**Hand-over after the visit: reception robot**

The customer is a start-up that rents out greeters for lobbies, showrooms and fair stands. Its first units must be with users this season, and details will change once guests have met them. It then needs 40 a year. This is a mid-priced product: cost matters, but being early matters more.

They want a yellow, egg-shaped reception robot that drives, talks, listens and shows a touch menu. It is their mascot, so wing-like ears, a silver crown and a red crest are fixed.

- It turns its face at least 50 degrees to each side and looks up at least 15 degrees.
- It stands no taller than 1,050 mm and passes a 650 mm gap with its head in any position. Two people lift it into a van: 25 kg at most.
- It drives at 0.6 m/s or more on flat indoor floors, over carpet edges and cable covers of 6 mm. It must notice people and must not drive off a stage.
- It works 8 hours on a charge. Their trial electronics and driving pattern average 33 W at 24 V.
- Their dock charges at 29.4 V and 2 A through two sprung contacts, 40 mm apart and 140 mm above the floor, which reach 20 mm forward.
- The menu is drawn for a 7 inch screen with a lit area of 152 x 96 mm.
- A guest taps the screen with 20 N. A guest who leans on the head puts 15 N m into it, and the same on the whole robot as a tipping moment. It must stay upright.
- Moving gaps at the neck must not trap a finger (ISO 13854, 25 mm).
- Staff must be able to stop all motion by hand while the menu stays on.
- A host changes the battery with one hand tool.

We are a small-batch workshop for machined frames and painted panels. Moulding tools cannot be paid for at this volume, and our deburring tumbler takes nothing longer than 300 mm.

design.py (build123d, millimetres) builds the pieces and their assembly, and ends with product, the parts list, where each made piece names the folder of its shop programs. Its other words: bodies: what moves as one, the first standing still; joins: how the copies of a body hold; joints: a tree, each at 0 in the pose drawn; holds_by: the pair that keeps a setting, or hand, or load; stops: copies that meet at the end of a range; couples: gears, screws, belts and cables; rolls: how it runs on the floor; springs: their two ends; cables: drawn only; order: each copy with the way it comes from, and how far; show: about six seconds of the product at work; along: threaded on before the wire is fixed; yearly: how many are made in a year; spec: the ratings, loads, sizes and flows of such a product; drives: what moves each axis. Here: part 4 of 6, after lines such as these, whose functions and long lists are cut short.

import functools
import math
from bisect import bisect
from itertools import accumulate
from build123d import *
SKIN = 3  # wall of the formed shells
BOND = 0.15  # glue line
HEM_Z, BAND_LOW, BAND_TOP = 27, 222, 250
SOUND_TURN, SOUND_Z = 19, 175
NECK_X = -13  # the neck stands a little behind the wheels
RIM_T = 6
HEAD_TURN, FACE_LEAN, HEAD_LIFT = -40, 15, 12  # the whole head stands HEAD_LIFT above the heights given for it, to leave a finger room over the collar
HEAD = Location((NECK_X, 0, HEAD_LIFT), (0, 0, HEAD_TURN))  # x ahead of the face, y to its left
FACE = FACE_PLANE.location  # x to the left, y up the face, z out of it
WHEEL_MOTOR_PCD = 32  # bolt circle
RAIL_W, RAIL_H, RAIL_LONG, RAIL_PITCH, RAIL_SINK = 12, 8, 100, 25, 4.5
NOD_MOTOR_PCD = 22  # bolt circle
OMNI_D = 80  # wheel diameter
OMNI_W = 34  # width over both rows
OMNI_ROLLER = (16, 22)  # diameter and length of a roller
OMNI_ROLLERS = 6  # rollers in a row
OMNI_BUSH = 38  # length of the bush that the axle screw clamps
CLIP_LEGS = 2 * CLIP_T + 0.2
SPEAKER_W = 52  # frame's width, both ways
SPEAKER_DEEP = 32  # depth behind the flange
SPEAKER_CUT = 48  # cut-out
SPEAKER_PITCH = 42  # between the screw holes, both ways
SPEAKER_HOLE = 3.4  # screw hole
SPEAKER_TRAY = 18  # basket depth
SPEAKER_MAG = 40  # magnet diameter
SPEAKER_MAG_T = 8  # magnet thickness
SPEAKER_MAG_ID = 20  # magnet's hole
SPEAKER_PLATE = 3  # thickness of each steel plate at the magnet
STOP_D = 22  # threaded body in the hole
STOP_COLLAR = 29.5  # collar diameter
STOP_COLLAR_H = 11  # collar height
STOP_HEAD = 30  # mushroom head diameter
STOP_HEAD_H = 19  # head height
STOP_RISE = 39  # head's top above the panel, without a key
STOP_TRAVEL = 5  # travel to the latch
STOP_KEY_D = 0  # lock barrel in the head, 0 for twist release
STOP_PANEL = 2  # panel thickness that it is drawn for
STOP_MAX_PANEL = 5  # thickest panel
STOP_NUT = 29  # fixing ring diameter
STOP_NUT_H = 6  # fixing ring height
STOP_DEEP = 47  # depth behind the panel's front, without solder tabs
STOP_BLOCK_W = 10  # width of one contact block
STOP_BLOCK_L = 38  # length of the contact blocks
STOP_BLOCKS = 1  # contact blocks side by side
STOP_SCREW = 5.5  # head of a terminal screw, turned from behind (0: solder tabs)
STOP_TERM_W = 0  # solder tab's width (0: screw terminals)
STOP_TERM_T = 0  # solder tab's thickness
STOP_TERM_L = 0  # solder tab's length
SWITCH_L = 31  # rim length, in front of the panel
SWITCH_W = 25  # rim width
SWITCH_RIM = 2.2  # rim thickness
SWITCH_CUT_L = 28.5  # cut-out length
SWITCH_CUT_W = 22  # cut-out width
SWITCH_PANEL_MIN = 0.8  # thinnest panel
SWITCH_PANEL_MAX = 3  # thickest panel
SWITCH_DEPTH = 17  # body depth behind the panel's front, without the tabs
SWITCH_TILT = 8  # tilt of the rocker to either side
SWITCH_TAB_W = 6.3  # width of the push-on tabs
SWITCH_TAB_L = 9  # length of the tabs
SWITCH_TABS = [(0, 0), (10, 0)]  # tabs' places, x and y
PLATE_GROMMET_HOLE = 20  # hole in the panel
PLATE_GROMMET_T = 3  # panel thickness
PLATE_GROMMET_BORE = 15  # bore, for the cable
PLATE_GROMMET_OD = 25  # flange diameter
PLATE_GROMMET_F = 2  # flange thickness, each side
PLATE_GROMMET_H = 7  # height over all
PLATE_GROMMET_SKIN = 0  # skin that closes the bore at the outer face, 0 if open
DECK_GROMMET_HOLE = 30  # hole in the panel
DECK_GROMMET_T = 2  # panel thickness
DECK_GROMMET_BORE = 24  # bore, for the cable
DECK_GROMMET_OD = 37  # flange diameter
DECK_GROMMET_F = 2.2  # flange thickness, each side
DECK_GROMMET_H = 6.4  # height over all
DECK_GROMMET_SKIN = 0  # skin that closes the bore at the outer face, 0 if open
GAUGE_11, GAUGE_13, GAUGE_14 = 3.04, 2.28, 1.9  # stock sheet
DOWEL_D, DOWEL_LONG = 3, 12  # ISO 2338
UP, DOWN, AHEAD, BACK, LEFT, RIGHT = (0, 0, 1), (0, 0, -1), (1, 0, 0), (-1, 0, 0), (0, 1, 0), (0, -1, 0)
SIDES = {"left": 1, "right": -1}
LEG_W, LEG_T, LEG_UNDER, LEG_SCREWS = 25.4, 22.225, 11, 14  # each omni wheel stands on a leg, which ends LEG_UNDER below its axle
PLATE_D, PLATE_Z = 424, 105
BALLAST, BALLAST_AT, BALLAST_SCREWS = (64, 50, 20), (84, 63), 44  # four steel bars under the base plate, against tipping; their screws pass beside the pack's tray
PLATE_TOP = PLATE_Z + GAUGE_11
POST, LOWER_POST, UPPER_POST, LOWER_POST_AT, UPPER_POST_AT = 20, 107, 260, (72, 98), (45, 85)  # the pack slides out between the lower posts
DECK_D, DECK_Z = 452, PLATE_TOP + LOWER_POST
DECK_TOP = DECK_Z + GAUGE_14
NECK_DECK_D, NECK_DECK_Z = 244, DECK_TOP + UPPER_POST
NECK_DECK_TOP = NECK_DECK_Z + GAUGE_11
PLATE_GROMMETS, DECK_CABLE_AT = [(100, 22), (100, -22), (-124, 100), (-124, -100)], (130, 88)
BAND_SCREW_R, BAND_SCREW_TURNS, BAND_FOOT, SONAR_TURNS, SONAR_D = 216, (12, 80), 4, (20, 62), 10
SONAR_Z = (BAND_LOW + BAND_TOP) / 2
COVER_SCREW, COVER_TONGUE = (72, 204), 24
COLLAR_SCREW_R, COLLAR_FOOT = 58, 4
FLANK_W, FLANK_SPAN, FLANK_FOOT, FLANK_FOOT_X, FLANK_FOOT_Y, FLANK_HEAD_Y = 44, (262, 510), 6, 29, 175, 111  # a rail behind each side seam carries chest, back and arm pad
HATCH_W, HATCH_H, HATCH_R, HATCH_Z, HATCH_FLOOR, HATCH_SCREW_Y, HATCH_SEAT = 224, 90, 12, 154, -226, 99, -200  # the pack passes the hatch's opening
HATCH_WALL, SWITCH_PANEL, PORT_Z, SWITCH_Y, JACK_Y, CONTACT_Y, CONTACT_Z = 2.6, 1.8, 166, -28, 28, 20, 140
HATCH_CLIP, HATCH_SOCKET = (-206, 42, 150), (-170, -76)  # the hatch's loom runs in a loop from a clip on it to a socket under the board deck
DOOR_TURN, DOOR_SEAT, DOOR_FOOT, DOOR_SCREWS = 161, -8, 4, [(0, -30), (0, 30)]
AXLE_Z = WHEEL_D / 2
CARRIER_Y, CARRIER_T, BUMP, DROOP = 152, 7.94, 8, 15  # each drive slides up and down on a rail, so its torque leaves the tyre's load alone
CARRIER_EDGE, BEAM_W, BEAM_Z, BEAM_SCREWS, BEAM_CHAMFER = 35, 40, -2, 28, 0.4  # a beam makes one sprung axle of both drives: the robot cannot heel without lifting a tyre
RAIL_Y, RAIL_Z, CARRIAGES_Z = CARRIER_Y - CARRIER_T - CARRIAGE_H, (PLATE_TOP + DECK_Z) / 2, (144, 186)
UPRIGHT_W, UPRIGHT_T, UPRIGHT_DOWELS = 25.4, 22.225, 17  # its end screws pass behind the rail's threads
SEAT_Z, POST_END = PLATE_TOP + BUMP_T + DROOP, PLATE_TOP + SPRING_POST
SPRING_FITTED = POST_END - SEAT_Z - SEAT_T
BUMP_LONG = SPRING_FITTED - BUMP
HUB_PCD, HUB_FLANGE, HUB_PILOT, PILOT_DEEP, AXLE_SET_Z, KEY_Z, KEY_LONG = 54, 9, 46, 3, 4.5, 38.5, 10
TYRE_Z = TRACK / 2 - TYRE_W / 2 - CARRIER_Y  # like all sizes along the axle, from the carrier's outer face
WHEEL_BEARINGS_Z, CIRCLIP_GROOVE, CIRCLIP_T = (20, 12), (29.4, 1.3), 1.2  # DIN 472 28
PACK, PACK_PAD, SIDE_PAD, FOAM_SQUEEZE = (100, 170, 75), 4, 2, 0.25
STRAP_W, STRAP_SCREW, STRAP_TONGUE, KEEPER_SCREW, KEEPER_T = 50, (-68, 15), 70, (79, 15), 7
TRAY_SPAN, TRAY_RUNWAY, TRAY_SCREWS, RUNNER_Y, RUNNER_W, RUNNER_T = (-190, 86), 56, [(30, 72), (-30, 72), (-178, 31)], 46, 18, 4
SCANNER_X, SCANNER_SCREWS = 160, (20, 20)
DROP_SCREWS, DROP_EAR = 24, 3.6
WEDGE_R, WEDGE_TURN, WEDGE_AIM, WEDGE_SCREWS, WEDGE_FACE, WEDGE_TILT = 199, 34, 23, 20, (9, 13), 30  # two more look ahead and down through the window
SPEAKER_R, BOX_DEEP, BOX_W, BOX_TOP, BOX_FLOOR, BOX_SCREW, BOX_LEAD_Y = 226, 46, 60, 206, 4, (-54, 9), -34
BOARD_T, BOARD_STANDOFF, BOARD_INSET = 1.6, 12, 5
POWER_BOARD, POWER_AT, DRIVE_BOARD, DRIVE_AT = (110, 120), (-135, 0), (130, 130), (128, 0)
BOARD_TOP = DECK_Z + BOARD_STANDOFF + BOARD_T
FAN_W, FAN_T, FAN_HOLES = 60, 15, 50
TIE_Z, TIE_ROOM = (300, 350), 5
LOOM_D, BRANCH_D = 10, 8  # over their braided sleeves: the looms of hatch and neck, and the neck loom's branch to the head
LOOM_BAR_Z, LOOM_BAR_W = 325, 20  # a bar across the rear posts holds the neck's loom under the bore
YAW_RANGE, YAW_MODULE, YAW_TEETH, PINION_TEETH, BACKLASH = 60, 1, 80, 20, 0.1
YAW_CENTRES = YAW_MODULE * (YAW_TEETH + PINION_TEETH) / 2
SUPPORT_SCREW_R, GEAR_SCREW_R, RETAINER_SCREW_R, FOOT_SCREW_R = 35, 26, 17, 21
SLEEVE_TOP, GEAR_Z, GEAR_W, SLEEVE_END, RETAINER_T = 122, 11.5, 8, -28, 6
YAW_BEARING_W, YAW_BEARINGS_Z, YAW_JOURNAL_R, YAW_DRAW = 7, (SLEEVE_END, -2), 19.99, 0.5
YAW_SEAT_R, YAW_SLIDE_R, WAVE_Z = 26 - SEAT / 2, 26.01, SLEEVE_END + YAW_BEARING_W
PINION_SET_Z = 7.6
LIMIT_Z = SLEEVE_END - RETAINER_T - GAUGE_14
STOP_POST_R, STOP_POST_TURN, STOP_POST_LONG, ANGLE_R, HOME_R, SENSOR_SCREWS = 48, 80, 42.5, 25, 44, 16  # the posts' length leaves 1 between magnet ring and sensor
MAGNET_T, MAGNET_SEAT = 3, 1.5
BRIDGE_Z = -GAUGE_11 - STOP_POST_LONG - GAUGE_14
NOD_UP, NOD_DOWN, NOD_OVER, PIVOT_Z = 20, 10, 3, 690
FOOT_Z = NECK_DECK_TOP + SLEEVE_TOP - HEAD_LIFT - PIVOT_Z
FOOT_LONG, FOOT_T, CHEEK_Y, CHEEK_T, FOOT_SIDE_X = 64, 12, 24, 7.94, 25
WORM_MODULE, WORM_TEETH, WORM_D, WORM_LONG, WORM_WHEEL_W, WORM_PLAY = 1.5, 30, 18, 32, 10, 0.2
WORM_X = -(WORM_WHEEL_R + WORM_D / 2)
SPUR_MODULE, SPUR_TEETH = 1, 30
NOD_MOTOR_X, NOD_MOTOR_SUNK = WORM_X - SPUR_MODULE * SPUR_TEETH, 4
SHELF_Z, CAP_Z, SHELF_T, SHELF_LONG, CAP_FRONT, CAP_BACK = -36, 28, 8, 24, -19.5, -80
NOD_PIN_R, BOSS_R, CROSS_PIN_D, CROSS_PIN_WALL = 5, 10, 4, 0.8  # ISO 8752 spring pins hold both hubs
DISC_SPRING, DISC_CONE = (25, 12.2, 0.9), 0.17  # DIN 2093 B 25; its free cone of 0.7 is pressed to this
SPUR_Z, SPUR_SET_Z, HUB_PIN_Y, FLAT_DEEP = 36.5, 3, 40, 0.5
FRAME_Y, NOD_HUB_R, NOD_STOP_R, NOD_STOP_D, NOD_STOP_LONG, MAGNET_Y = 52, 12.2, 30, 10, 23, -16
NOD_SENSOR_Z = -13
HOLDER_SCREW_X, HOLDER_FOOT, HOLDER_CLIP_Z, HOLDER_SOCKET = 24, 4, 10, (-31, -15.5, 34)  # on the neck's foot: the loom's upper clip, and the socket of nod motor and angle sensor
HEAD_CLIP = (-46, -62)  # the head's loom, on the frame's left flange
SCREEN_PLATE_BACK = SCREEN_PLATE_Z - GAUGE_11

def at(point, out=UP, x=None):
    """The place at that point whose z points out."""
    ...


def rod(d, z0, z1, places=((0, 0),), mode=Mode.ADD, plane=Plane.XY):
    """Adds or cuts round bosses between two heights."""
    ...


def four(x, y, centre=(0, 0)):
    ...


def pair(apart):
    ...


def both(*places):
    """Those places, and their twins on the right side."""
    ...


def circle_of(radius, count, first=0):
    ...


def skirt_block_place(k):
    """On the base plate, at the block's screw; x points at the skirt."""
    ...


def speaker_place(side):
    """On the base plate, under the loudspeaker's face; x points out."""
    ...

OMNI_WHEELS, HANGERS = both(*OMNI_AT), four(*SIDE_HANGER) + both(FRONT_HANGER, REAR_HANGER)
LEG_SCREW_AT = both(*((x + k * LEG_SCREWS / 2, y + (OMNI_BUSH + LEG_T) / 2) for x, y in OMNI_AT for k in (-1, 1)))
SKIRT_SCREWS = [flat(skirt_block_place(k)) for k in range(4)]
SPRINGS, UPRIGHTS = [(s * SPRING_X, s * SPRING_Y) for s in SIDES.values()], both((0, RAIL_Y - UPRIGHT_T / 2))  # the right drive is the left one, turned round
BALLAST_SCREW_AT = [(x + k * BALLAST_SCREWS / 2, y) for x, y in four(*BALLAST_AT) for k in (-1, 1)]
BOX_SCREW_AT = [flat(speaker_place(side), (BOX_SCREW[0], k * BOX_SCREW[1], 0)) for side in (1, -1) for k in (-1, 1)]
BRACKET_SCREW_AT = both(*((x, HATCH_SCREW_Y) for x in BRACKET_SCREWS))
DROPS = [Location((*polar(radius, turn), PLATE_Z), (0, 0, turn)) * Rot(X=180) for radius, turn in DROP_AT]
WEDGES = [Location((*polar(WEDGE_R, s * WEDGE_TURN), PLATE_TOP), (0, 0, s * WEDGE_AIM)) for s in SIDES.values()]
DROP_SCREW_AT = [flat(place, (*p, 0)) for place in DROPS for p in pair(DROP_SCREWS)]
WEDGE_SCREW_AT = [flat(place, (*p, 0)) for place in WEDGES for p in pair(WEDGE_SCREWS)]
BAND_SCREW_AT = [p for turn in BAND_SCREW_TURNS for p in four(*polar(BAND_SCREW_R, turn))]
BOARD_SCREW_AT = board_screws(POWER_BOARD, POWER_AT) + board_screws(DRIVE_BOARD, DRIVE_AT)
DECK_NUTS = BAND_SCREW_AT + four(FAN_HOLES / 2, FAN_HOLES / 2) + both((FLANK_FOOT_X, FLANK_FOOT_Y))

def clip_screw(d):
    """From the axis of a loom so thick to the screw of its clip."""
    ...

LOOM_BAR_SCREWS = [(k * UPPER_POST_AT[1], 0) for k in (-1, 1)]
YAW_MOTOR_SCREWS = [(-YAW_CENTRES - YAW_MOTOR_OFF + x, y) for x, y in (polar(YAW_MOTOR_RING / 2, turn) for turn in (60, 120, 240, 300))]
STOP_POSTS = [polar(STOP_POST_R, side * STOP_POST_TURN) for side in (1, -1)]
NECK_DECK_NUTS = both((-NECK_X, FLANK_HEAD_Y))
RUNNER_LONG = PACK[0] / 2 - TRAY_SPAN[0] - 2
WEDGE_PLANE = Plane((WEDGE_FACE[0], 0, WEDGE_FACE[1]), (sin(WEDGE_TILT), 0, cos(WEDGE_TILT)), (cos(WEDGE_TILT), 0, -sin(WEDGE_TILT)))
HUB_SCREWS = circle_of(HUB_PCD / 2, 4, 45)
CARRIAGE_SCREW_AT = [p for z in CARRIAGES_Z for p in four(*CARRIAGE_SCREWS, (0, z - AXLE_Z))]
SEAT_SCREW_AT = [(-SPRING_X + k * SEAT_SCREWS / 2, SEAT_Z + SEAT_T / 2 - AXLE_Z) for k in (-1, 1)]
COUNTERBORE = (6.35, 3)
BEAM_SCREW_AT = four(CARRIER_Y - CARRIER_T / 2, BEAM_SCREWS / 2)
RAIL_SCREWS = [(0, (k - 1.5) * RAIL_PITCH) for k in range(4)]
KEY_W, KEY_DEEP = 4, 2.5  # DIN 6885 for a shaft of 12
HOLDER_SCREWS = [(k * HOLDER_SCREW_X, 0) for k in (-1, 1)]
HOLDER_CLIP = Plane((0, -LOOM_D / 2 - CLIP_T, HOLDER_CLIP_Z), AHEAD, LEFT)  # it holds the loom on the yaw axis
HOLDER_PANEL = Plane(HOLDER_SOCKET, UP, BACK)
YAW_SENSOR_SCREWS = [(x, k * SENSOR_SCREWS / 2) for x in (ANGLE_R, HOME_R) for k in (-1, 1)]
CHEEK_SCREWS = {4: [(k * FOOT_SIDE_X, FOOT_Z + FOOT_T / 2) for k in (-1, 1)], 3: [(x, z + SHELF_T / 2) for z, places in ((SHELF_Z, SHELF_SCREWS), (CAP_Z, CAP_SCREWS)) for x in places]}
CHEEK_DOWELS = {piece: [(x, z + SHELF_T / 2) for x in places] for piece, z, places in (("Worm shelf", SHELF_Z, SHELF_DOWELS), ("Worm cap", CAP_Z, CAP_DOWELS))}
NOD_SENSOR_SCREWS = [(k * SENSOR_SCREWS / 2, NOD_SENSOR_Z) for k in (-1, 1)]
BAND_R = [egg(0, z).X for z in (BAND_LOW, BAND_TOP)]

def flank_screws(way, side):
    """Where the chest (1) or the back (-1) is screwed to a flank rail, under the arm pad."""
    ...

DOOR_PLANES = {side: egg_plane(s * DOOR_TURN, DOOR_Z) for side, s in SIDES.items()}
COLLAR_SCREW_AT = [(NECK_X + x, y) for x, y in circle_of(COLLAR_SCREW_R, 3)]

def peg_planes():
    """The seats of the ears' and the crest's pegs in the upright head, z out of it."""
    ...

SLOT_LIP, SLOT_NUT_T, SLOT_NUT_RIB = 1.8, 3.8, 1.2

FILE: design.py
def make_omni_wheel():
    r, (thick, long) = OMNI_D / 2, OMNI_ROLLER
    pins = r - thick / 2
    with BuildPart() as roller:  # its outline is an arc of the wheel's circle
        with BuildSketch():
            with Locations((-pins, 0)):
                Circle(r)
            Rectangle(thick, long, align=(Align.MIN, Align.CENTER), mode=Mode.INTERSECT)
        revolve(axis=Axis.Y)
        rod(3, -long / 2 - 1.5, long / 2 + 1.5, plane=Plane.XZ)
    with BuildPart() as row:
        Cylinder(r - 2, thick / 2)
        with PolarLocations(r, OMNI_ROLLERS):
            Box(2 * thick + 2, long + 1, thick, mode=Mode.SUBTRACT)
        with PolarLocations(pins, OMNI_ROLLERS):
            add(roller.part)
    with BuildPart() as part:
        Cylinder(15, OMNI_W)
        with Locations([Location((0, 0, side * (OMNI_W - thick - 1) / 2), (0, 0, (1 + side) * 90 / OMNI_ROLLERS)) for side in (1, -1)]):
            add(row.part)
        Cylinder(6.05, OMNI_W, mode=Mode.SUBTRACT)
    return part.part


def make_speaker_frame():
    a, b = SPEAKER_CUT / 2 - 1.5, min(SPEAKER_MAG / 2 + 3, SPEAKER_CUT / 2 - 2)
    with BuildPart() as frame:
        with BuildSketch(Plane.XZ):  # 0.8 mm sheet, pressed to a bowl
            with BuildLine():
                Polyline((0, -SPEAKER_TRAY), (b, -SPEAKER_TRAY), (a + 0.9, 0), (a + 0.9, 0.8), (a, 0.8), (b - 0.9, -SPEAKER_TRAY + 0.8), (0, -SPEAKER_TRAY + 0.8), close=True)
            make_face()
        revolve(axis=Axis.Z)
        with PolarLocations((a + b) / 2, 4):
            with Locations((0, 0, -SPEAKER_TRAY * 0.48)):
                Box(12, SPEAKER_CUT * 0.42, SPEAKER_TRAY * 0.5, mode=Mode.SUBTRACT)  # windows behind the cone
        with BuildSketch():
            with BuildSketch(mode=Mode.PRIVATE) as rounds:
                Circle(SPEAKER_W / 2)
                with GridLocations(SPEAKER_PITCH, SPEAKER_PITCH, 2, 2):
                    Circle(SPEAKER_HOLE)
            make_hull(rounds.sketch.edges())
            Circle(a, mode=Mode.SUBTRACT)
            with GridLocations(SPEAKER_PITCH, SPEAKER_PITCH, 2, 2):
                Circle(SPEAKER_HOLE / 2, mode=Mode.SUBTRACT)
        extrude(amount=0.8)
        with Locations((0, 0, -SPEAKER_TRAY), (0, 0, -SPEAKER_TRAY - SPEAKER_PLATE - SPEAKER_MAG_T)):
            Cylinder(SPEAKER_MAG / 2 - 1, SPEAKER_PLATE, align=(Align.CENTER, Align.CENTER, Align.MAX))
        with Locations((0, 0, -SPEAKER_TRAY)):
            Cylinder(SPEAKER_MAG_ID / 2 - 2, SPEAKER_DEEP - SPEAKER_TRAY, align=(Align.CENTER, Align.CENTER, Align.MAX))  # the pole
    return frame.part


def make_speaker_magnet():
    with BuildPart() as magnet:
        with Locations((0, 0, -SPEAKER_TRAY - SPEAKER_PLATE)):
            Cylinder(SPEAKER_MAG / 2, SPEAKER_MAG_T, align=(Align.CENTER, Align.CENTER, Align.MAX))
            Cylinder(SPEAKER_MAG_ID / 2, SPEAKER_MAG_T, align=(Align.CENTER, Align.CENTER, Align.MAX), mode=Mode.SUBTRACT)
        chamfer(magnet.edges().filter_by(GeomType.CIRCLE), 0.5)
    return magnet.part


def make_speaker_cone():
    a, c, low, roll = SPEAKER_CUT / 2 - 1.5, SPEAKER_MAG_ID / 2 - 1.4, -SPEAKER_TRAY + 2.5, 0.08 * SPEAKER_W
    with BuildPart() as cone:
        with BuildSketch(Plane.XZ):  # edge, half-round roll, cone and dust cap: one curve drawn twice, 0.4 mm apart
            with BuildLine():
                for z in (0.8, 1.2):
                    Line((a + 1.5, z), (a - 0.5, z))
                    ThreePointArc((a - 0.5, z), (a - 0.5 - roll / 2, z + 0.35 * roll), (a - 0.5 - roll, z))
                    Line((a - 0.5 - roll, z), (c, low + z))
                    ThreePointArc((c, low + z), (c / 2, low + z + 0.26 * c), (0, low + z + 0.35 * c))
                Line((a + 1.5, 0.8), (a + 1.5, 1.2))
                Line((0, low + 0.35 * c + 0.8), (0, low + 0.35 * c + 1.2))
            make_face()
        revolve(axis=Axis.Z)
        with BuildSketch(Plane.XY.offset(0.8)):  # the card ring that holds the edge down
            Circle(SPEAKER_W / 2 - 0.5)
            Circle(a + 0.5, mode=Mode.SUBTRACT)
            with GridLocations(SPEAKER_PITCH, SPEAKER_PITCH, 2, 2):
                Circle(SPEAKER_HOLE, mode=Mode.SUBTRACT)
        extrude(amount=1.2)
    return cone.part


def make_speaker_terminals():
    inner = SPEAKER_MAG / 2 - 0.9
    long = min(SPEAKER_CUT / 2 - 0.8, SPEAKER_MAG / 2 + 8) - inner  # so that the tags pass the cut-out
    with BuildPart() as terminals:
        with Locations((0, -inner, -SPEAKER_TRAY)):
            Box(10, 2.8, 1, align=(Align.CENTER, Align.MAX, Align.MAX))  # fibre board under the bowl's floor
        with Locations((-3, -inner, -SPEAKER_TRAY - 1), (3, -inner, -SPEAKER_TRAY - 1)):
            Box(2.4, long, 0.5, align=(Align.CENTER, Align.MAX, Align.MAX))
    return terminals.part


def make_stop_body():
    with BuildPart() as body:
        Cylinder(STOP_COLLAR / 2, STOP_COLLAR_H, align=(Align.CENTER, Align.CENTER, Align.MIN))
        fillet(body.edges().group_by(Axis.Z)[-1], 1.2)
        Cylinder(STOP_D / 2, STOP_MAX_PANEL + STOP_NUT_H + 2, rotation=(180, 0, 0), align=(Align.CENTER, Align.CENTER, Align.MIN))
        with Locations((0, 0, STOP_COLLAR_H)):
            Cylinder(0.41 * STOP_D + 0.15, 2 * STOP_TRAVEL + 2, mode=Mode.SUBTRACT)  # the head's stem slides here
    return body.part

def make_stop_head():
    with BuildPart() as head:
        with Locations((0, 0, STOP_RISE - STOP_HEAD_H / 2)):
            Cylinder(STOP_HEAD / 2, STOP_HEAD_H)
        fillet(head.edges().group_by(Axis.Z)[-1], 0.5 * STOP_HEAD_H)
        fillet(head.edges().group_by(Axis.Z)[0], 1.5)
        with Locations((0, 0, STOP_COLLAR_H - 0.8)):
            Cylinder(0.41 * STOP_D, STOP_RISE - STOP_COLLAR_H - 2, align=(Align.CENTER, Align.CENTER, Align.MIN))
        if STOP_KEY_D:
            with Locations((0, 0, STOP_RISE - 1)):
                Cylinder(STOP_KEY_D / 2, 5, align=(Align.CENTER, Align.CENTER, Align.MIN))
            with Locations((0, 0, STOP_RISE + 4)):
                Box(2, 0.55 * STOP_KEY_D, 6, mode=Mode.SUBTRACT)  # keyway
        else:
            with BuildSketch(Plane.XY.offset(STOP_RISE)):  # arrows that show the way to turn
                for a in (0, 120, 240):
                    SlotArc(CenterArc((0, 0), 0.19 * STOP_HEAD, a, 60), 0.035 * STOP_HEAD)
                    with Locations(Location((0.19 * STOP_HEAD * math.cos(math.radians(a)), 0.19 * STOP_HEAD * math.sin(math.radians(a)), 0), (0, 0, a + 30))):
                        RegularPolygon(0.07 * STOP_HEAD, 3)
            extrude(amount=-0.7, mode=Mode.SUBTRACT)
    return head.part


def make_stop_nut():
    with BuildPart() as nut:
        with Locations((0, 0, -STOP_PANEL - STOP_NUT_H / 2)):
            Cylinder(STOP_NUT / 2, STOP_NUT_H)
            with PolarLocations(STOP_NUT / 2, 12):
                Cylinder(0.05 * STOP_NUT, STOP_NUT_H, mode=Mode.SUBTRACT)
            Cylinder(STOP_D / 2, STOP_NUT_H, mode=Mode.SUBTRACT)
    return nut.part


def make_stop_contacts():
    top = -STOP_MAX_PANEL - STOP_NUT_H - 2
    with BuildPart() as contacts:
        with Locations((0, 0, top - 3)):
            Box(STOP_COLLAR, STOP_COLLAR, 6)  # coupling on the body's end
        fillet(contacts.edges().filter_by(Axis.Z), 2)
        with Locations((0, 0, (top - 6 - STOP_DEEP) / 2)):
            with GridLocations(STOP_BLOCK_W, 0, STOP_BLOCKS, 1):
                Box(STOP_BLOCK_W - 0.3, STOP_BLOCK_L, STOP_DEEP + top - 6)
        if STOP_SCREW:
            with GridLocations(STOP_BLOCK_W, STOP_BLOCK_L, STOP_BLOCKS, 2):
                with Locations((0, 0, 8 - STOP_DEEP)):
                    Box(4.5, 12, 4.5, mode=Mode.SUBTRACT)  # the wire goes in at the block's end
            with GridLocations(STOP_BLOCK_W, STOP_BLOCK_L - 10, STOP_BLOCKS, 2):
                with Locations((0, 0, -STOP_DEEP)):
                    Cylinder(STOP_SCREW / 2 + 0.5, 6, mode=Mode.SUBTRACT)
                with Locations((0, 0, 2.2 - STOP_DEEP)):
                    Cylinder(STOP_SCREW / 2, 2.4)  # terminal screw, sunk
                with Locations((0, 0, 1 - STOP_DEEP)):
                    Box(STOP_SCREW, 1, 1.6, mode=Mode.SUBTRACT)
        else:
            with Locations((0, 0, -STOP_DEEP - STOP_TERM_L / 2)):
                with GridLocations(STOP_BLOCK_W, STOP_BLOCK_L - 1.6 * STOP_TERM_W, STOP_BLOCKS, 2):
                    Box(STOP_TERM_W, STOP_TERM_T, STOP_TERM_L)
    return contacts.part


def make_switch_housing():
    with BuildPart() as housing:
        with Locations((0, 0, SWITCH_RIM / 2)):
            Box(SWITCH_L, SWITCH_W, SWITCH_RIM)
        fillet(housing.edges().filter_by(Axis.Z), 1)
        chamfer(housing.faces().sort_by(Axis.Z)[-1].edges(), 0.5)
        with Locations((0, 0, -SWITCH_DEPTH / 2)):
            Box(SWITCH_CUT_L - 0.3, SWITCH_CUT_W - 0.3, SWITCH_DEPTH)
        with BuildSketch(Plane.XZ):  # snap wedges at both ends; their slopes take every panel thickness
            end = SWITCH_CUT_L / 2 - 0.2
            Polygon((end, -SWITCH_PANEL_MIN), (end + 0.75, -SWITCH_PANEL_MAX - 0.4), (end, -SWITCH_DEPTH * 0.65), align=None)
            mirror(about=Plane.YZ)
        extrude(amount=SWITCH_CUT_W * 0.22, both=True)
        with Locations((0, 0, -2.5 - SWITCH_L / 10)):  # well for the rocker
            Box(SWITCH_CUT_L - 2.3, SWITCH_CUT_W - 1.7, SWITCH_L, align=(Align.CENTER, Align.CENTER, Align.MIN), mode=Mode.SUBTRACT)
        with Locations(Location((0, 0, SWITCH_RIM / 2), (90, 0, 0))):
            Cylinder(0.65, SWITCH_CUT_W - 0.8, mode=Mode.SUBTRACT)  # the rocker's pivots snap in here
        with Locations(*[(x, y, -SWITCH_DEPTH - SWITCH_TAB_L / 2) for x, y in SWITCH_TABS]):
            Box(0.8, SWITCH_TAB_W, SWITCH_TAB_L)
        with Locations(*[Location((x, y, -SWITCH_DEPTH - SWITCH_TAB_L * 0.6), (0, 90, 0)) for x, y in SWITCH_TABS]):
            Cylinder(SWITCH_TAB_W / 7, 2, mode=Mode.SUBTRACT)
    return housing.part


def make_switch_rocker():
    r, slope = SWITCH_CUT_L / 2 - 1.3, math.tan(math.radians(SWITCH_TILT))
    top = SWITCH_RIM / 2 + 0.3  # height of the V's bottom above the pivot
    with BuildPart() as level:
        with BuildSketch(Plane.XZ):
            Circle(r)
            Polygon((0, top), (r, top + r * slope), (r, -2), (-r, -2), (-r, top + r * slope), align=None, mode=Mode.INTERSECT)
        extrude(amount=SWITCH_CUT_W / 2 - 1, both=True)
        with Locations(Location((0, 0, 0), (90, 0, 0))):
            Cylinder(0.6, SWITCH_CUT_W - 0.9)
    with BuildPart() as rocker:
        with Locations(Location((0, 0, SWITCH_RIM / 2), (0, -SWITCH_TILT, 0))):
            add(level.part)
    return rocker.part


def make_plate_grommet_grommet():
    with BuildPart() as grommet:
        with Locations((0, 0, PLATE_GROMMET_F / 2), (0, 0, -PLATE_GROMMET_T - PLATE_GROMMET_F / 2)):
            Cylinder(PLATE_GROMMET_OD / 2, PLATE_GROMMET_F)
        fillet(grommet.edges(), 0.4 * PLATE_GROMMET_F)
        with Locations((0, 0, -PLATE_GROMMET_T / 2)):
            Cylinder(PLATE_GROMMET_HOLE / 2, PLATE_GROMMET_T)  # the groove that the panel sits in
        with Locations((0, 0, PLATE_GROMMET_F - PLATE_GROMMET_SKIN)):
            Cylinder(PLATE_GROMMET_BORE / 2, PLATE_GROMMET_H - PLATE_GROMMET_SKIN, align=(Align.CENTER, Align.CENTER, Align.MAX), mode=Mode.SUBTRACT)
        rims = grommet.edges().filter_by(GeomType.CIRCLE).filter_by(lambda e: abs(e.radius - PLATE_GROMMET_BORE / 2) < 0.01).sort_by(Axis.Z)
        fillet(rims[:1] if PLATE_GROMMET_SKIN else rims, 0.2 * PLATE_GROMMET_F)
    return grommet.part


def make_deck_grommet_grommet():
    with BuildPart() as grommet:
        with Locations((0, 0, DECK_GROMMET_F / 2), (0, 0, -DECK_GROMMET_T - DECK_GROMMET_F / 2)):
            Cylinder(DECK_GROMMET_OD / 2, DECK_GROMMET_F)
        fillet(grommet.edges(), 0.4 * DECK_GROMMET_F)
        with Locations((0, 0, -DECK_GROMMET_T / 2)):
            Cylinder(DECK_GROMMET_HOLE / 2, DECK_GROMMET_T)  # the groove that the panel sits in
        with Locations((0, 0, DECK_GROMMET_F - DECK_GROMMET_SKIN)):
            Cylinder(DECK_GROMMET_BORE / 2, DECK_GROMMET_H - DECK_GROMMET_SKIN, align=(Align.CENTER, Align.CENTER, Align.MAX), mode=Mode.SUBTRACT)
        rims = grommet.edges().filter_by(GeomType.CIRCLE).filter_by(lambda e: abs(e.radius - DECK_GROMMET_BORE / 2) < 0.01).sort_by(Axis.Z)
        fillet(rims[:1] if DECK_GROMMET_SKIN else rims, 0.2 * DECK_GROMMET_F)
    return grommet.part


# ================================================================ where each copy goes, in the order of assembly
PLACES, BODIES, JOINS = {}, {}, []


def copies(piece, body, *places):
    """Enters copies of a piece on a body, and gives their names."""
    names = [f"{piece}-{len(PLACES.get(piece, [])) + k + 1}" for k in range(len(places))]
    PLACES.setdefault(piece, []).extend(places)
    BODIES.setdefault(body, []).extend(names)
    return names


def way(place, local=UP):
    return [round(v, 4) for v in (place * Pos(*local)).position - place.position]


def first(piece, body, place=Location()):
    return [{"put": copies(piece, body, place)}]


def fit(piece, body, places, local=UP, travel=30, join=None):
    """One step for each direction from which the copies come; local is that direction in the piece."""
    places, steps = places if isinstance(places, list) else [places], {}
    for name, place in zip(copies(piece, body, *places), places):
        steps.setdefault(tuple(way(place, local)), []).append(name)
        JOINS.extend([name, other, join[1]] for other in (join[0] if join else ()))
    return [{"put": names, "from": list(towards), "travel": travel} for towards, names in steps.items()]


def unit(parts, local=UP, travel=30):
    """The parts of one bought unit go in together."""
    return [{"put": [copies(*p)[0] for p in parts], "from": way(parts[0][2], local), "travel": travel}]


def group(name, steps, towards, travel=0):
    return [{"group": name, "steps": steps}, {"put": ["@" + name], **({"from": list(towards), "travel": travel} if travel else {"path": towards})}]


def screws(size, body, points, z, out=UP, frame=Location(), kind="Screw"):
    return fit(f"{kind} {size}", body, [frame * Pos(x, y, z) * (Rot() if out == UP else Rot(X=180)) for x, y in points], UP, int(size.split("x")[1]) + 6)


def inserts(m, body, host, points, z, out=UP, frame=Location()):
    return fit(f"Insert M{m}", body, [frame * Pos(x, y, z) * (Rot() if out == UP else Rot(X=180)) for x, y in points], UP, 10, ([host], "press"))


def bearing(name, place, fixed, turning, local=UP, travel=15):
    """fixed, turning: the body and the copy that each ring sits on."""
    step = unit([(f"{name} outer ring", fixed[0], place), (f"{name} inner ring", turning[0], place)], local, travel)
    JOINS.extend([ring_name, seat, "press"] for ring_name, (_, seat) in zip(step[0]["put"], (fixed, turning)))
    return step


def set_screw(m, long, body, frame, tip, z, travel=17):
    return fit(f"Set screw M{m}x{long}", body, frame * at((tip + long, 0, z), AHEAD), UP, travel)


def cross_pin(host, frame, y):
    return fit("Cross pin", "head", frame * at((BOSS_R, 0, y), AHEAD), UP, 25, ([host, "Nod pin-1"], "press"))


def locating_pins(body, host, places, local):
    """A dowel and a diamond pin, both pressed into the host; the diamond's lands stand square to the line between them."""
    return [step for piece, place in zip(("Dowel", "Diamond pin"), places) for step in fit(piece, body, place, local, 15, ([host], "press"))]


def wheel_guide(side, s):
    """Upright, rail and carriages; the carriages are pushed along to uncover the rail's screws."""
    n, outward = 1 + (s < 0), (0, 0, 90 - 90 * s)
    upright, rail = Location((*UPRIGHTS[n - 1], PLATE_TOP), outward), at((0, s * RAIL_Y, RAIL_Z), (0, s, 0), (-s, 0, 0))
    guide = unit([("Rail", "base", rail), *(("Carriage", "drive axle", rail * Pos(0, z - RAIL_Z, 0)) for z in CARRIAGES_Z)])
    steps = [*first("Rail upright", "base", upright), *guide,
             *locating_pins("base", f"Rail upright-{n}", [upright * Pos(k * UPRIGHT_DOWELS / 2, 0, -GAUGE_11) for k in (-1, 1)], DOWN)]
    for places, shifts in ((RAIL_SCREWS[:2], (26, 19)), (RAIL_SCREWS[2:], (-26, -33))):
        steps.append({**screws("M3x8", "base", places, RAIL_H - RAIL_SINK, UP, rail)[0], "aside": {name: [0, 0, z] for name, z in zip(guide[0]["put"][1:], shifts)}})
    return group(f"{side} guide", steps, UP, 20)


def wheel_drive(side, s):
    n, carrier, wheel = 1 + (s < 0), "drive axle", f"{side} wheel"
    axle = at((0, s * CARRIER_Y, AXLE_Z), (0, s, 0), (-s, 0, 0))
    inner, post = axle * Pos(0, 0, -CARRIER_T), Pos(*SPRINGS[n - 1], 0)
    hub = first("Wheel hub", carrier, axle)
    for z in WHEEL_BEARINGS_Z:
        hub += bearing("Wheel bearing", axle * Pos(0, 0, z), (carrier, f"Wheel hub-{n}"), (wheel, f"Axle-{n}"), DOWN, 35)
    hub += fit("Circlip", carrier, axle * Pos(0, 0, WHEEL_BEARINGS_Z[1] - CIRCLIP_T), DOWN, 20, ([f"Wheel hub-{n}"], "snap")) + fit("Axle", wheel, axle, DOWN, 55)
    JOINS.extend([[f"Tyre-{n}", f"Wheel rim-{n}", "glue"], [f"Droop stop-{n}", f"Spring post-{n}", "press"]])
    return [
        *fit("Droop stop", "base", post * Pos(0, 0, PLATE_TOP), UP, 10),
        *group(f"{side} drive", [
            *first("Wheel carrier", carrier, inner),
            *fit("Spring seat", carrier, post * Location((0, 0, SEAT_Z), (0, 0, 90 - 90 * s)), RIGHT, 20),
            *screws("M3x12", carrier, SEAT_SCREW_AT, -COUNTERBORE[1], UP, axle),
            *unit([("Wheel gearbox", carrier, WHEEL_MOTORS[s]), ("Wheel motor", carrier, WHEEL_MOTORS[s]), ("Wheel motor shaft", wheel, inner)], DOWN, 40),
            *screws("M4x12", carrier, circle_of(WHEEL_MOTOR_PCD / 2, 4, 45), -PILOT_DEEP, UP, axle, "Button screw"),
            *group(f"{side} hub", hub, (0, s, 0), 30),
            *screws("M3x16", carrier, HUB_SCREWS, HUB_FLANGE, UP, axle),
            *set_screw(5, 6, wheel, axle, 3, AXLE_SET_Z, 40)], (0, s, 0), 200),
        *screws("M3x8", carrier, CARRIAGE_SCREW_AT, -COUNTERBORE[1], UP, axle),
        *fit("Spring post", "base", post * Pos(0, 0, PLATE_TOP), UP, 110),
        *screws("M5x12", "base", [SPRINGS[n - 1]], PLATE_Z, DOWN),
        *fit("Bump stop", "base", post * Pos(0, 0, POST_END - BUMP_LONG), UP, 80, ([f"Spring post-{n}"], "press")),
        *fit("Spring", "base", post * Pos(0, 0, POST_END - SPRING_FITTED), UP, 80),
        *fit("Washer", "base", post * Pos(0, 0, POST_END), UP, 10),
        *screws("M5x12", "base", [SPRINGS[n - 1]], POST_END + WASHER_T, kind="Button screw"),
        *fit("Wheel spacer", wheel, axle),
        *fit("Key", wheel, axle * Pos(6 - KEY_DEEP, 0, KEY_Z), AHEAD, 10),
        *group(f"{side} tyre", first("Wheel rim", wheel, axle) + fit("Tyre", wheel, axle * Pos(0, 0, TYRE_Z), DOWN, 35), (0, s, 0), 50),
        *fit("Washer", wheel, axle * Pos(0, 0, 45)),
        *screws("M5x12", wheel, [(0, 0)], 45 + WASHER_T, UP, axle, "Button screw")]


def omni_wheel(k, x, y):
    """The wheel is screwed to the inner face of its leg before the leg goes under the plate."""
    s = 1 if y > 0 else -1
    axle = at((x, y, OMNI_D / 2), (0, -s, 0), DOWN)
    return group(f"leg {k}", [*first("Wheel leg", "base", Location((x, y + s * (OMNI_BUSH + LEG_T) / 2, OMNI_D / 2), (0, 0, 90 - 90 * s))),
                              *unit([("Omni wheel bush", "base", axle), ("Omni wheel", f"omni wheel {k}", axle)]),
                              *screws("M8x55", "base", [(0, 0)], OMNI_BUSH / 2, UP, axle)], DOWN, 80)


def clip(piece, d, body, place):
    return fit(piece, body, place, UP, 15) + screws("M4x8", body, [(clip_screw(d), 0)], CLIP_LEGS, UP, place, "Button screw")


def upper_posts(x):
    places = both((x, UPPER_POST_AT[1]))
    return fit("Upper post", "base", [Pos(*p, DECK_TOP) for p in places]) + screws("M5x12", "base", places, DECK_Z, DOWN)


def yaw_bearing(z, towards):
    place = YAW * Pos(0, 0, z)
    return unit([("Yaw bearing outer ring", "base", place), ("Yaw bearing inner ring", "neck", place)], towards, 15)


def sensor_wedge(n, place):
    face = place * WEDGE_PLANE.location
    return group(f"wedge {n}", [*first("Sensor wedge", "base", place), *inserts(3, "base", f"Sensor wedge-{n}", pair(WEDGE_SCREWS), 0, DOWN, place),
                                *inserts(3, "base", f"Sensor wedge-{n}", pair(DROP_SCREWS), 0, UP, face), *fit("Drop sensor", "base", face, UP, 20),
                                *screws("M3x8", "base", pair(DROP_SCREWS), DROP_EAR, UP, face)], UP, 40)


def speaker_face(side):
    return speaker_place(side) * at((0, 0, SOUND_Z - PLATE_TOP), AHEAD, LEFT)


def loudspeaker(n, side):
    place = speaker_place(side)
    face = speaker_face(side)
    holes = four(SPEAKER_PITCH / 2, SPEAKER_PITCH / 2)
    return group(f"speaker {n}", [*first("Speaker box", "base", place), *inserts(3, "base", f"Speaker box-{n}", holes, 0, UP, face),
                                  *unit([(f"Speaker {name}", "base", face) for name in ("frame", "magnet", "cone", "terminals")], UP, 40), *screws("M3x6", "base", holes, 0.8, UP, face)], UP, 110)


def band_arc(k, piece, turn, side):
    place = Rot(Z=turn)
    steps = first(piece, "base", place)
    sonars = [place * Rot(Z=side * bearing_at) * at((sum(BAND_R) / 2 - 0.8, 0, SONAR_Z), AHEAD) for bearing_at in SONAR_TURNS]
    return group(f"band {k}", steps + fit("Sonar", "base", sonars, DOWN, 25, (steps[0]["put"], "glue")), UP, 60)


def tie(z):
    """A cable tie round the left front post and the cables on its inner face."""
    names = copies("Cable tie", "base", Pos(*UPPER_POST_AT, z))
    JOINS.append([names[0], "Upper post-3", "tie"])
    return {"put": names, "in_place": "tied"}


def skirt_block(k):
    steps = first("Skirt block" if k in (0, 3) else "Mirrored skirt block", "base", skirt_block_place(k))
    JOINS.append([steps[0]["put"][0], "Front skirt-1" if k < 2 else "Rear skirt-1", "glue"])
    return group(f"skirt block {k + 1}", steps + inserts(4, "base", steps[0]["put"][0], [(0, 0)], 0, DOWN, skirt_block_place(k)), UP, 30)


def door_block(side):
    piece, place = f"{side.title()} door block", DOOR_PLANES[side].location
    JOINS.append([f"{piece}-1", "Back shell-1", "glue"])
    return [*group(f"{side} door block", first(piece, "base", place) + inserts(3, "base", f"{piece}-1", DOOR_SCREWS, DOOR_SEAT, UP, place), way(place, DOWN), 20),
            *screws("M3x8", "base", DOOR_SCREWS, DOOR_SEAT + DOOR_FOOT, UP, place)]


def flank_rail(side, s):
    piece = f"{side.title()} flank rail"
    seats = [plane.location for plane in flank_screws(1, s) + flank_screws(-1, s)]
    return group(f"{side} flank", first(piece, "base") + [step for seat in seats for step in inserts(4, "base", f"{piece}-1", [(0, 0)], -SKIN - BOND, UP, seat)], UP, 320)


def shell_screws(towards):
    return [step for s in SIDES.values() for plane in flank_screws(towards, s) for step in screws("M4x8", "base", [(0, 0)], 0.1, UP, plane.location, "Button screw")]


def cheek_fastenings(side, s):
    """A dowel and a diamond pin in each plate set the worm's two bearings and its centre distance; then the screws are drawn up."""
    pairs = [[CHEEKS[s] * Pos(x, -s * z, CHEEK_T - DOWEL_LONG) for x, z in places] for places in CHEEK_DOWELS.values()]
    return [step for places in pairs for step in locating_pins("neck", f"{side.title()} cheek-1", places, UP)] + screws("M3x16", "neck", [(x, -s * z) for x, z in CHEEK_SCREWS[3]], CHEEK_T, UP, CHEEKS[s])


def nod_bearing(side, s):
    return bearing("Nod bearing", CHEEKS[s] * Pos(0, 0, CHEEK_T - 5), ("neck", f"{side.title()} cheek-1"), ("head", "Nod pin-1"), UP, 35)


WASHER_T, SMALL_WASHER_T = 1.5, 0.5
WHEEL_MOTORS = {s: at((0, s * (CARRIER_Y - CARRIER_T), AXLE_Z), (0, s, 0), BACK) for s in SIDES.values()}  # both sockets face forward
TRAY_TOP = PLATE_TOP + GAUGE_14
PACK_Z = TRAY_TOP + RUNNER_T
SIDE_PADS = [at((x * PACK[0] / 2, y * PACK[1] / 2, PACK_Z + 14), (x, y, 0), (y, x, 0)) for x, y in ((1, 0), (-1, 0), (0, 1), (0, -1))]
CLUTCH_Y = WORM_WHEEL_W / 2 + GAUGE_11
YAW = Pos(NECK_X, 0, NECK_DECK_TOP)  # the neck deck's top
NECK = YAW * Rot(Z=HEAD_TURN)
YAW_MOTOR = YAW * Pos(-YAW_CENTRES, 0, 0)
UNDER_DECK = Location((0, 0, -GAUGE_11), (0, 0, -90))
PINION_TURN = (180 - HEAD_TURN) * YAW_TEETH / PINION_TEETH % (360 / PINION_TEETH)
YAW_PINION = YAW_MOTOR * Rot(Z=180 + 180 / PINION_TEETH + PINION_TURN)  # a gap faces the wheel's tooth
NOD = HEAD * Pos(0, 0, PIVOT_Z)
NOD_AXLE = NOD * at((0, 0, 0), LEFT, AHEAD)
WORM_AT, NOD_MOTOR = NOD * Pos(WORM_X, 0, 0), NOD * Pos(NOD_MOTOR_X, 0, CAP_Z + NOD_MOTOR_SUNK)
NOD_SHAFT_TURN = Rot(Z=180 + 180 / SPUR_TEETH)
CHEEKS = {s: NOD * at((0, s * CHEEK_Y, 0), (0, s, 0), AHEAD) for s in (1, -1)}
NOD_HUBS = [NOD * at((0, 0, 0), (0, s, 0), AHEAD) for s in (1, -1)]
FACE_AT = HEAD * FACE
SCREEN_PLATE = FACE_AT * Pos(0, 0, SCREEN_PLATE_BACK)
PORTS = at((HATCH_FLOOR, 0, 0), BACK, RIGHT)
SWITCH_AT = PORTS * Pos(-SWITCH_Y, PORT_Z, 0)
PEGS = [HEAD * p.location for p in peg_planes()]
BEAM = at((-CARRIER_EDGE, 0, AXLE_Z + BEAM_Z), BACK, LEFT)
LOOM_BAR = at((POST / 2 - UPPER_POST_AT[0], 0, LOOM_BAR_Z), AHEAD, LEFT)
HOLDER = NOD * Pos(0, 0, FOOT_Z + FOOT_T)
HATCH_SOCKET_AT, NECK_SOCKET_AT = at((*HATCH_SOCKET, DECK_Z), DOWN, AHEAD), HOLDER * HOLDER_PANEL.location
CLIPS = {"hatch": at(HATCH_CLIP, AHEAD, UP), "bar": LOOM_BAR * Pos(0, 0, GAUGE_11), "neck": HOLDER * HOLDER_CLIP.location, "head": FACE_AT * at((FRAME_Y + GAUGE_13, *HEAD_CLIP), AHEAD, LEFT)}
BODIES["base"] = []

# Every set screw, and every screw of the wheel drives, the legs, the ballast and the neck, goes in with medium thread-locker; gears and worm are greased.
JOINS.extend([["Main switch-1", "Hatch-1", "snap"], ["Yaw bearing outer ring-1", "Neck support-1", "press"]])
ORDER = [
    # the base
    *first("Base plate", "base", Pos(0, 0, PLATE_Z)),
    *fit("Plate grommet", "base", [Pos(*p, PLATE_TOP) for p in PLATE_GROMMETS], UP, 12, (["Base plate-1"], "snap")),
    *fit("Lower post", "base", [Pos(*p, PLATE_TOP) for p in four(*LOWER_POST_AT)]),
    *screws("M5x12", "base", four(*LOWER_POST_AT), PLATE_Z, DOWN),
    *(step for side, s in SIDES.items() for step in wheel_guide(side, s)),
    *screws("M5x12", "base", UPRIGHTS, PLATE_Z, DOWN, kind="Button screw"),
    *(step for side, s in SIDES.items() for step in wheel_drive(side, s)),
    *fit("Axle beam", "drive axle", BEAM),  # its screws are drawn up while both drives rest on their droop stops
    *screws("M4x10", "drive axle", BEAM_SCREW_AT, GAUGE_11, UP, BEAM),
    *(step for k, place in enumerate(WEDGES) for step in sensor_wedge(k + 1, place)),
    *screws("M3x8", "base", WEDGE_SCREW_AT, PLATE_Z, DOWN),
    *(step for k in range(4) for step in skirt_block(k)),
    *screws("M4x8", "base", SKIRT_SCREWS, PLATE_Z, DOWN),
    *fit("Ballast bar", "base", [Pos(*p, PLATE_Z - BALLAST[2]) for p in four(*BALLAST_AT)], DOWN),
    *screws("M5x12", "base", BALLAST_SCREW_AT, PLATE_TOP, kind="Button screw"),
    *(step for k, p in enumerate(OMNI_WHEELS) for step in omni_wheel(k + 1, *p)),
    *screws("M5x12", "base", LEG_SCREW_AT, PLATE_TOP, kind="Button screw"),
    *fit("Rim hanger", "base", [Pos(*p, HEM_Z) for p in HANGERS], DOWN),
    *screws("M4x12", "base", HANGERS, PLATE_TOP, kind="Button screw"),
    # sensors, the pack's bay and the loudspeakers
    *fit("Laser scanner", "base", Pos(SCANNER_X, 0, PLATE_Z) * Rot(X=180), AHEAD, 110),
    *screws("M3x6", "base", four(*SCANNER_SCREWS, (SCANNER_X, 0)), PLATE_TOP),
    *fit("Drop sensor", "base", DROPS, UP, 20),
    *screws("M3x6", "base", DROP_SCREW_AT, PLATE_Z - DROP_EAR, DOWN),
    *fit("Pack tray", "base", Pos(0, 0, PLATE_TOP), UP, 130),
    *screws("M4x6", "base", both(*TRAY_SCREWS), TRAY_TOP, kind="Button screw"),
    *fit("Pack runner", "base", [Pos(*p, TRAY_TOP) for p in both(((PACK[0] - RUNNER_LONG) / 2, RUNNER_Y))], UP, 40, (["Pack tray-1"], "glue")),
    *fit("Strap keeper", "base", Pos(0, 0, TRAY_TOP)),
    *screws("M3x12", "base", both(KEEPER_SCREW), TRAY_TOP + KEEPER_T),
    *fit("Hatch bracket", "base", [Pos(*p, PLATE_TOP) for p in both((0, HATCH_SCREW_Y))]),
    *screws("M3x6", "base", BRACKET_SCREW_AT, PLATE_TOP + GAUGE_11),
    *loudspeaker(1, 1), *loudspeaker(2, -1),
    *screws("M3x8", "base", BOX_SCREW_AT, PLATE_TOP + BOX_FLOOR),
    # the board deck
    *group("deck", [
        *first("Board deck", "base", Pos(0, 0, DECK_Z)),
        *fit("Clinch nut", "base", [Pos(*p, DECK_Z) * Rot(X=180) for p in DECK_NUTS], UP, 10, (["Board deck-1"], "press")),
        *fit("Board standoff", "base", [Pos(*p, DECK_Z) for p in BOARD_SCREW_AT], DOWN, 16, (["Board deck-1"], "press")),
        *fit("Deck grommet", "base", [Pos(*p, DECK_TOP + 0.05) for p in four(*DECK_CABLE_AT)], UP, 12, (["Board deck-1"], "snap")),
        *fit("Hatch socket", "base", HATCH_SOCKET_AT, UP, 20, (["Board deck-1"], "snap")),
        *fit("Fan", "base", Pos(0, 0, DECK_TOP)),
        *screws("M4x20", "base", four(FAN_HOLES / 2, FAN_HOLES / 2), DECK_TOP + FAN_T),
        *fit("Power board", "base", Pos(*POWER_AT, BOARD_TOP - BOARD_T)),
        *fit("Drive board", "base", Pos(*DRIVE_AT, BOARD_TOP - BOARD_T)),
        *screws("M3x6", "base", BOARD_SCREW_AT, BOARD_TOP),
        *upper_posts(-UPPER_POST_AT[0]),
        *fit("Slot nut", "base", [LOOM_BAR * Pos(*p, -SLOT_LIP) for p in LOOM_BAR_SCREWS], LEFT, NECK_DECK_Z - LOOM_BAR_Z + 10),
        *group("loom bar", first("Loom bar", "base", LOOM_BAR) + fit("Clinch nut", "base", LOOM_BAR * Pos(clip_screw(LOOM_D), 0, 0) * Rot(X=180), UP, 10, (["Loom bar-1"], "press")), AHEAD, 30),
        *screws("M4x8", "base", LOOM_BAR_SCREWS, GAUGE_11, UP, LOOM_BAR),
        *upper_posts(UPPER_POST_AT[0])], UP, 60),
    *screws("M5x12", "base", four(*LOWER_POST_AT) + UPRIGHTS, DECK_TOP),
    # the turning joint of the neck
    *group("yaw joint", [
        *first("Neck deck", "base", YAW * Pos(0, 0, -GAUGE_11)),
        *fit("Clinch nut", "base", [YAW * Pos(*p, -GAUGE_11) * Rot(X=180) for p in NECK_DECK_NUTS], UP, 10, (["Neck deck-1"], "press")),
        *fit("Neck support", "base", YAW, UP, 45),
        *screws("M4x8", "base", circle_of(SUPPORT_SCREW_R, 4, 45), -GAUGE_11, DOWN, YAW),
        *yaw_bearing(YAW_BEARINGS_Z[1], UP),
        *unit([("Yaw motor", "base", YAW_MOTOR * UNDER_DECK), ("Yaw motor shaft", "yaw pinion", YAW_PINION * UNDER_DECK)], DOWN),
        *fit("Small washer", "base", [YAW * Pos(*p, 0) for p in YAW_MOTOR_SCREWS], UP, 10),
        *screws("M3x6", "base", YAW_MOTOR_SCREWS, SMALL_WASHER_T, UP, YAW),
        *fit("Yaw pinion", "yaw pinion", YAW_PINION),
        *set_screw(3, 5, "yaw pinion", YAW_PINION, 2.5, PINION_SET_Z),
        *group("sleeve", [
            *first("Neck sleeve", "neck", NECK),
            *fit("Yaw gear", "neck", NECK * Pos(0, 0, GEAR_Z), DOWN, 55),
            *screws("M3x12", "neck", circle_of(GEAR_SCREW_R, 4, 45), GEAR_Z, DOWN, NECK)], UP, 60),
        *fit("Yaw spacer", "neck", NECK, DOWN),
        *fit("Wave washer", "base", YAW * Pos(0, 0, WAVE_Z), DOWN, 15),
        *yaw_bearing(YAW_BEARINGS_Z[0], DOWN),
        *fit("Retainer", "neck", NECK, DOWN, 15),
        *fit("Limit plate", "neck", NECK * Pos(0, 0, LIMIT_Z), DOWN, 15),
        *group("yaw magnet", [
            *first("Magnet hub", "neck", NECK * Pos(0, 0, LIMIT_Z) * Rot(X=180)),
            *fit("Yaw magnet", "neck", NECK * Pos(0, 0, LIMIT_Z - MAGNET_SEAT - BOND - MAGNET_T), DOWN, 15, (["Magnet hub-1"], "glue"))], DOWN, 15),
        *screws("M3x16", "neck", circle_of(RETAINER_SCREW_R, 3, 60), LIMIT_Z - MAGNET_SEAT, DOWN, NECK),
        *fit("Stop post", "base", [YAW * Pos(*p, BRIDGE_Z + GAUGE_14) for p in STOP_POSTS], DOWN),
        *screws("M5x12", "base", STOP_POSTS, 0, UP, YAW),
        *group("sensor bridge", [
            *first("Sensor bridge", "base", YAW * Pos(0, 0, BRIDGE_Z)),
            *fit("Angle sensor", "base", YAW * Pos(ANGLE_R, 0, BRIDGE_Z + GAUGE_14)),
            *fit("Home switch", "base", YAW * Pos(HOME_R, 0, BRIDGE_Z + GAUGE_14)),
            *screws("M3x5", "base", YAW_SENSOR_SCREWS, BRIDGE_Z, DOWN, YAW)], DOWN, 30),
        *screws("M5x12", "base", STOP_POSTS, BRIDGE_Z, DOWN, YAW)], UP, 90),
    *screws("M5x12", "base", four(*UPPER_POST_AT), NECK_DECK_TOP),
    *(tie(z) for z in TIE_Z),
    # the body's skins
    *group("rim", [
        *first("Bottom rim", "base", Pos(0, 0, HEM_Z - RIM_T)),
        *(step for n, turn in ((1, 0), (2, 180)) for step in group(f"wheel cover {n}", [
            *first("Wheel cover", "base", Rot(Z=turn)),
            *inserts(4, "base", f"Wheel cover-{n}", [(k * COVER_SCREW[0], COVER_SCREW[1]) for k in (1, -1)], HEM_Z, DOWN, Rot(Z=turn))], UP, 20)),
        *screws("M4x12", "base", four(*COVER_SCREW), HEM_Z - RIM_T, DOWN, kind="Button screw")], DOWN, 220),
    *screws("M4x12", "base", HANGERS, HEM_Z - RIM_T, DOWN, kind="Button screw"),
    *band_arc(1, "Left band", 0, 1), *band_arc(2, "Left band", 180, 1), *band_arc(3, "Right band", 0, -1), *band_arc(4, "Right band", 180, -1),

    *screws("M4x10", "base", BAND_SCREW_AT, DECK_TOP + BAND_FOOT),
    *group("front skirt", [*first("Front skirt", "base"), *fit("Window", "base", Location(), BACK, 80, (["Front skirt-1"], "glue"))], AHEAD, 250),
    *fit("Rear skirt", "base", Location(), BACK, 250),
    # the pack goes in, and comes out, through the hatch's opening
    *group("pack", [
        *first("Battery pack", "base", Pos(0, 0, PACK_Z)),
        *fit("Pack pad", "base", Pos(0, 0, PACK_Z + PACK[2]), UP, 10, (["Battery pack-1"], "glue")),
        *fit("Side pad", "base", SIDE_PADS, UP, 10, (["Battery pack-1"], "glue")),
        *fit("Pack strap", "base", Pos(0, 0, TRAY_TOP), UP, 90)], BACK, 320),
    *fit("Thumb screw", "base", [Pos(*p, TRAY_TOP + GAUGE_14) for p in both(STRAP_SCREW)], UP, 12),
    *fit("Hatch plug", "base", HATCH_SOCKET_AT, UP, 15),
    *group("hatch", [
        *first("Hatch", "base"),
        *inserts(4, "base", "Hatch-1", [(clip_screw(LOOM_D), 0)], 0, UP, CLIPS["hatch"]),
        *unit([("Main switch", "base", SWITCH_AT), ("Main switch rocker", "rocker", SWITCH_AT)], UP, 35),
        *fit("Charge socket", "base", PORTS * Pos(-JACK_Y, PORT_Z, 0)),
        *fit("Socket nut", "base", PORTS * Pos(-JACK_Y, PORT_Z, -HATCH_WALL - 2), DOWN, 20),
        *fit("Docking contact", "base", [PORTS * Pos(k * CONTACT_Y, CONTACT_Z, 0) for k in (1, -1)]),
        *fit("Contact nut", "base", [PORTS * Pos(k * CONTACT_Y, CONTACT_Z, -HATCH_WALL - 4.7) for k in (1, -1)], DOWN, 20),
        *fit("Sonar", "base", PORTS * Pos(0, PORT_Z, 0), DOWN, 25, (["Hatch-1"], "glue")),
        *fit("Beacon receiver", "base", PORTS * Pos(0, CONTACT_Z, 0), DOWN, 25, (["Hatch-1"], "glue")),
        *clip("Loom clip", LOOM_D, "base", CLIPS["hatch"])], BACK, 50),
    *screws("M3x8", "base", [(k * HATCH_SCREW_Y, HATCH_Z) for k in (1, -1)], HATCH_FLOOR - HATCH_SEAT + 4, UP, PORTS),
    *(step for side, s in SIDES.items() for step in flank_rail(side, s)),
    *screws("M4x10", "base", both((FLANK_FOOT_X, FLANK_FOOT_Y)), DECK_TOP + FLANK_FOOT),
    *screws("M4x12", "base", NECK_DECK_NUTS, FLANK_FOOT, UP, YAW),
    *fit("Collar", "base", Location(), UP, 132),
    *screws("M3x8", "base", COLLAR_SCREW_AT, NECK_DECK_TOP + COLLAR_FOOT),
    # the nodding joint
    *fit("Neck foot", "neck", NOD * Pos(0, 0, FOOT_Z)),
    *screws("M4x20", "neck", circle_of(FOOT_SCREW_R, 4, 45), FOOT_Z + FOOT_T, UP, NOD),
    *fit("Neck liner", "neck", NECK, UP, 192),
    *group("loom holder", [
        *first("Loom holder", "neck", HOLDER),
        *inserts(4, "neck", "Loom holder-1", [(clip_screw(LOOM_D), 0)], 0, UP, CLIPS["neck"]),
        *fit("Neck socket", "neck", NECK_SOCKET_AT, UP, 15, (["Loom holder-1"], "snap"))], UP, 30),
    *screws("M3x10", "neck", HOLDER_SCREWS, HOLDER_FOOT, UP, HOLDER),
    *clip("Loom clip", LOOM_D, "neck", CLIPS["neck"]),  # both clips are closed with the head straight ahead
    *clip("Loom clip", LOOM_D, "base", CLIPS["bar"]),
    *group("neck bracket", [
        *first("Right cheek", "neck", CHEEKS[-1]),
        *fit("Angle sensor", "neck", CHEEKS[-1] * Pos(0, NOD_SENSOR_Z, 0) * Rot(X=180) * Rot(Z=90)),
        *screws("M3x12", "neck", NOD_SENSOR_SCREWS, CHEEK_T, UP, CHEEKS[-1]),
        *nod_bearing("right", -1),
        *group("nod pin", [
            *first("Nod pin", "head", NOD_AXLE),
            *fit("Nod magnet", "head", NOD_AXLE * Pos(0, 0, MAGNET_Y - MAGNET_T), DOWN, 45, (["Nod pin-1"], "glue")),
            *fit("Worm wheel", "head", NOD_AXLE, UP, 65),
            *fit("Clutch washer", "head", NOD_AXLE * Pos(0, 0, WORM_WHEEL_W / 2), UP, 55),
            *(step for k in range(2) for step in fit("Disc spring", "head", NOD_AXLE * Pos(0, 0, CLUTCH_Y + k * DISC_SPRING[2]), UP, 55)),
            *fit("Clutch nut", "head", NOD_AXLE * Pos(0, 0, CLUTCH_Y + 2 * DISC_SPRING[2] + DISC_CONE), UP, 55)], way(NOD, LEFT), 45),
        *group("worm drive", [
            *first("Worm cap", "neck", NOD * Pos(0, 0, CAP_Z + SHELF_T) * Rot(X=180)),
            *bearing("Worm bearing", WORM_AT * Pos(0, 0, CAP_Z), ("neck", "Worm cap-1"), ("worm", "Worm-1"), DOWN),
            *unit([("Nod gearbox", "neck", NOD_MOTOR), ("Nod motor", "neck", NOD_MOTOR), ("Nod motor shaft", "nod pinion", NOD_MOTOR * NOD_SHAFT_TURN)], DOWN),
            *screws("M3x8", "neck", circle_of(NOD_MOTOR_PCD / 2, 4, 45), SHELF_T - NOD_MOTOR_SUNK, UP, NOD_MOTOR),
            *fit("Worm", "worm", WORM_AT, DOWN),
            *fit("Spur gear", "worm", WORM_AT * Pos(0, 0, SPUR_Z)),
            *set_screw(3, 5, "worm", WORM_AT, 3 - FLAT_DEEP, SPUR_Z + SPUR_SET_Z),
            *fit("Spur gear", "nod pinion", NOD * Pos(NOD_MOTOR_X, 0, SPUR_Z) * NOD_SHAFT_TURN),
            *set_screw(3, 5, "nod pinion", NOD * Pos(NOD_MOTOR_X, 0, 0) * NOD_SHAFT_TURN, 2.5, SPUR_Z + SPUR_SET_Z),
            *group("worm shelf", [
                *first("Worm shelf", "neck", NOD * Pos(0, 0, SHELF_Z)),
                *bearing("Worm bearing", WORM_AT * Pos(0, 0, SHELF_Z + SHELF_T - 5), ("neck", "Worm shelf-1"), ("worm", "Worm-1"))], DOWN, 15)], way(NOD, BACK), 70),
        *cheek_fastenings("right", -1),
        *fit("Left cheek", "neck", CHEEKS[1], UP, 40),
        *cheek_fastenings("left", 1),
        *nod_bearing("left", 1),
        *(step for k, hub in enumerate(NOD_HUBS) for step in fit("Nod hub", "head", hub) + cross_pin(f"Nod hub-{k + 1}", hub, HUB_PIN_Y))], UP, 30),
    *(step for s in (1, -1) for step in screws("M4x16", "neck", [(x, -s * z) for x, z in CHEEK_SCREWS[4]], CHEEK_T, UP, CHEEKS[s])),
    *fit("Neck plug", "neck", NECK_SOCKET_AT, UP, 15),
    *group("head frame", first("Head frame", "head", FACE_AT)
           + fit("Clinch nut", "head", CLIPS["head"] * Pos(clip_screw(BRANCH_D), 0, -GAUGE_13) * Rot(X=180), UP, 10, (["Head frame-1"], "press")), way(FACE_AT), 70),
    *(step for hub in NOD_HUBS for step in screws("M3x6", "head", circle_of(NOD_HUB_R, 3), FRAME_Y + GAUGE_13, UP, hub)),
    *(step for s in (1, -1) for step in fit("Stop sleeve", "neck", CHEEKS[s] * Pos(0, s * NOD_STOP_R, CHEEK_T))
      + screws("M5x30", "neck", [(0, s * NOD_STOP_R)], CHEEK_T + NOD_STOP_LONG, UP, CHEEKS[s])),
    *clip("Branch clip", BRANCH_D, "head", CLIPS["head"]),
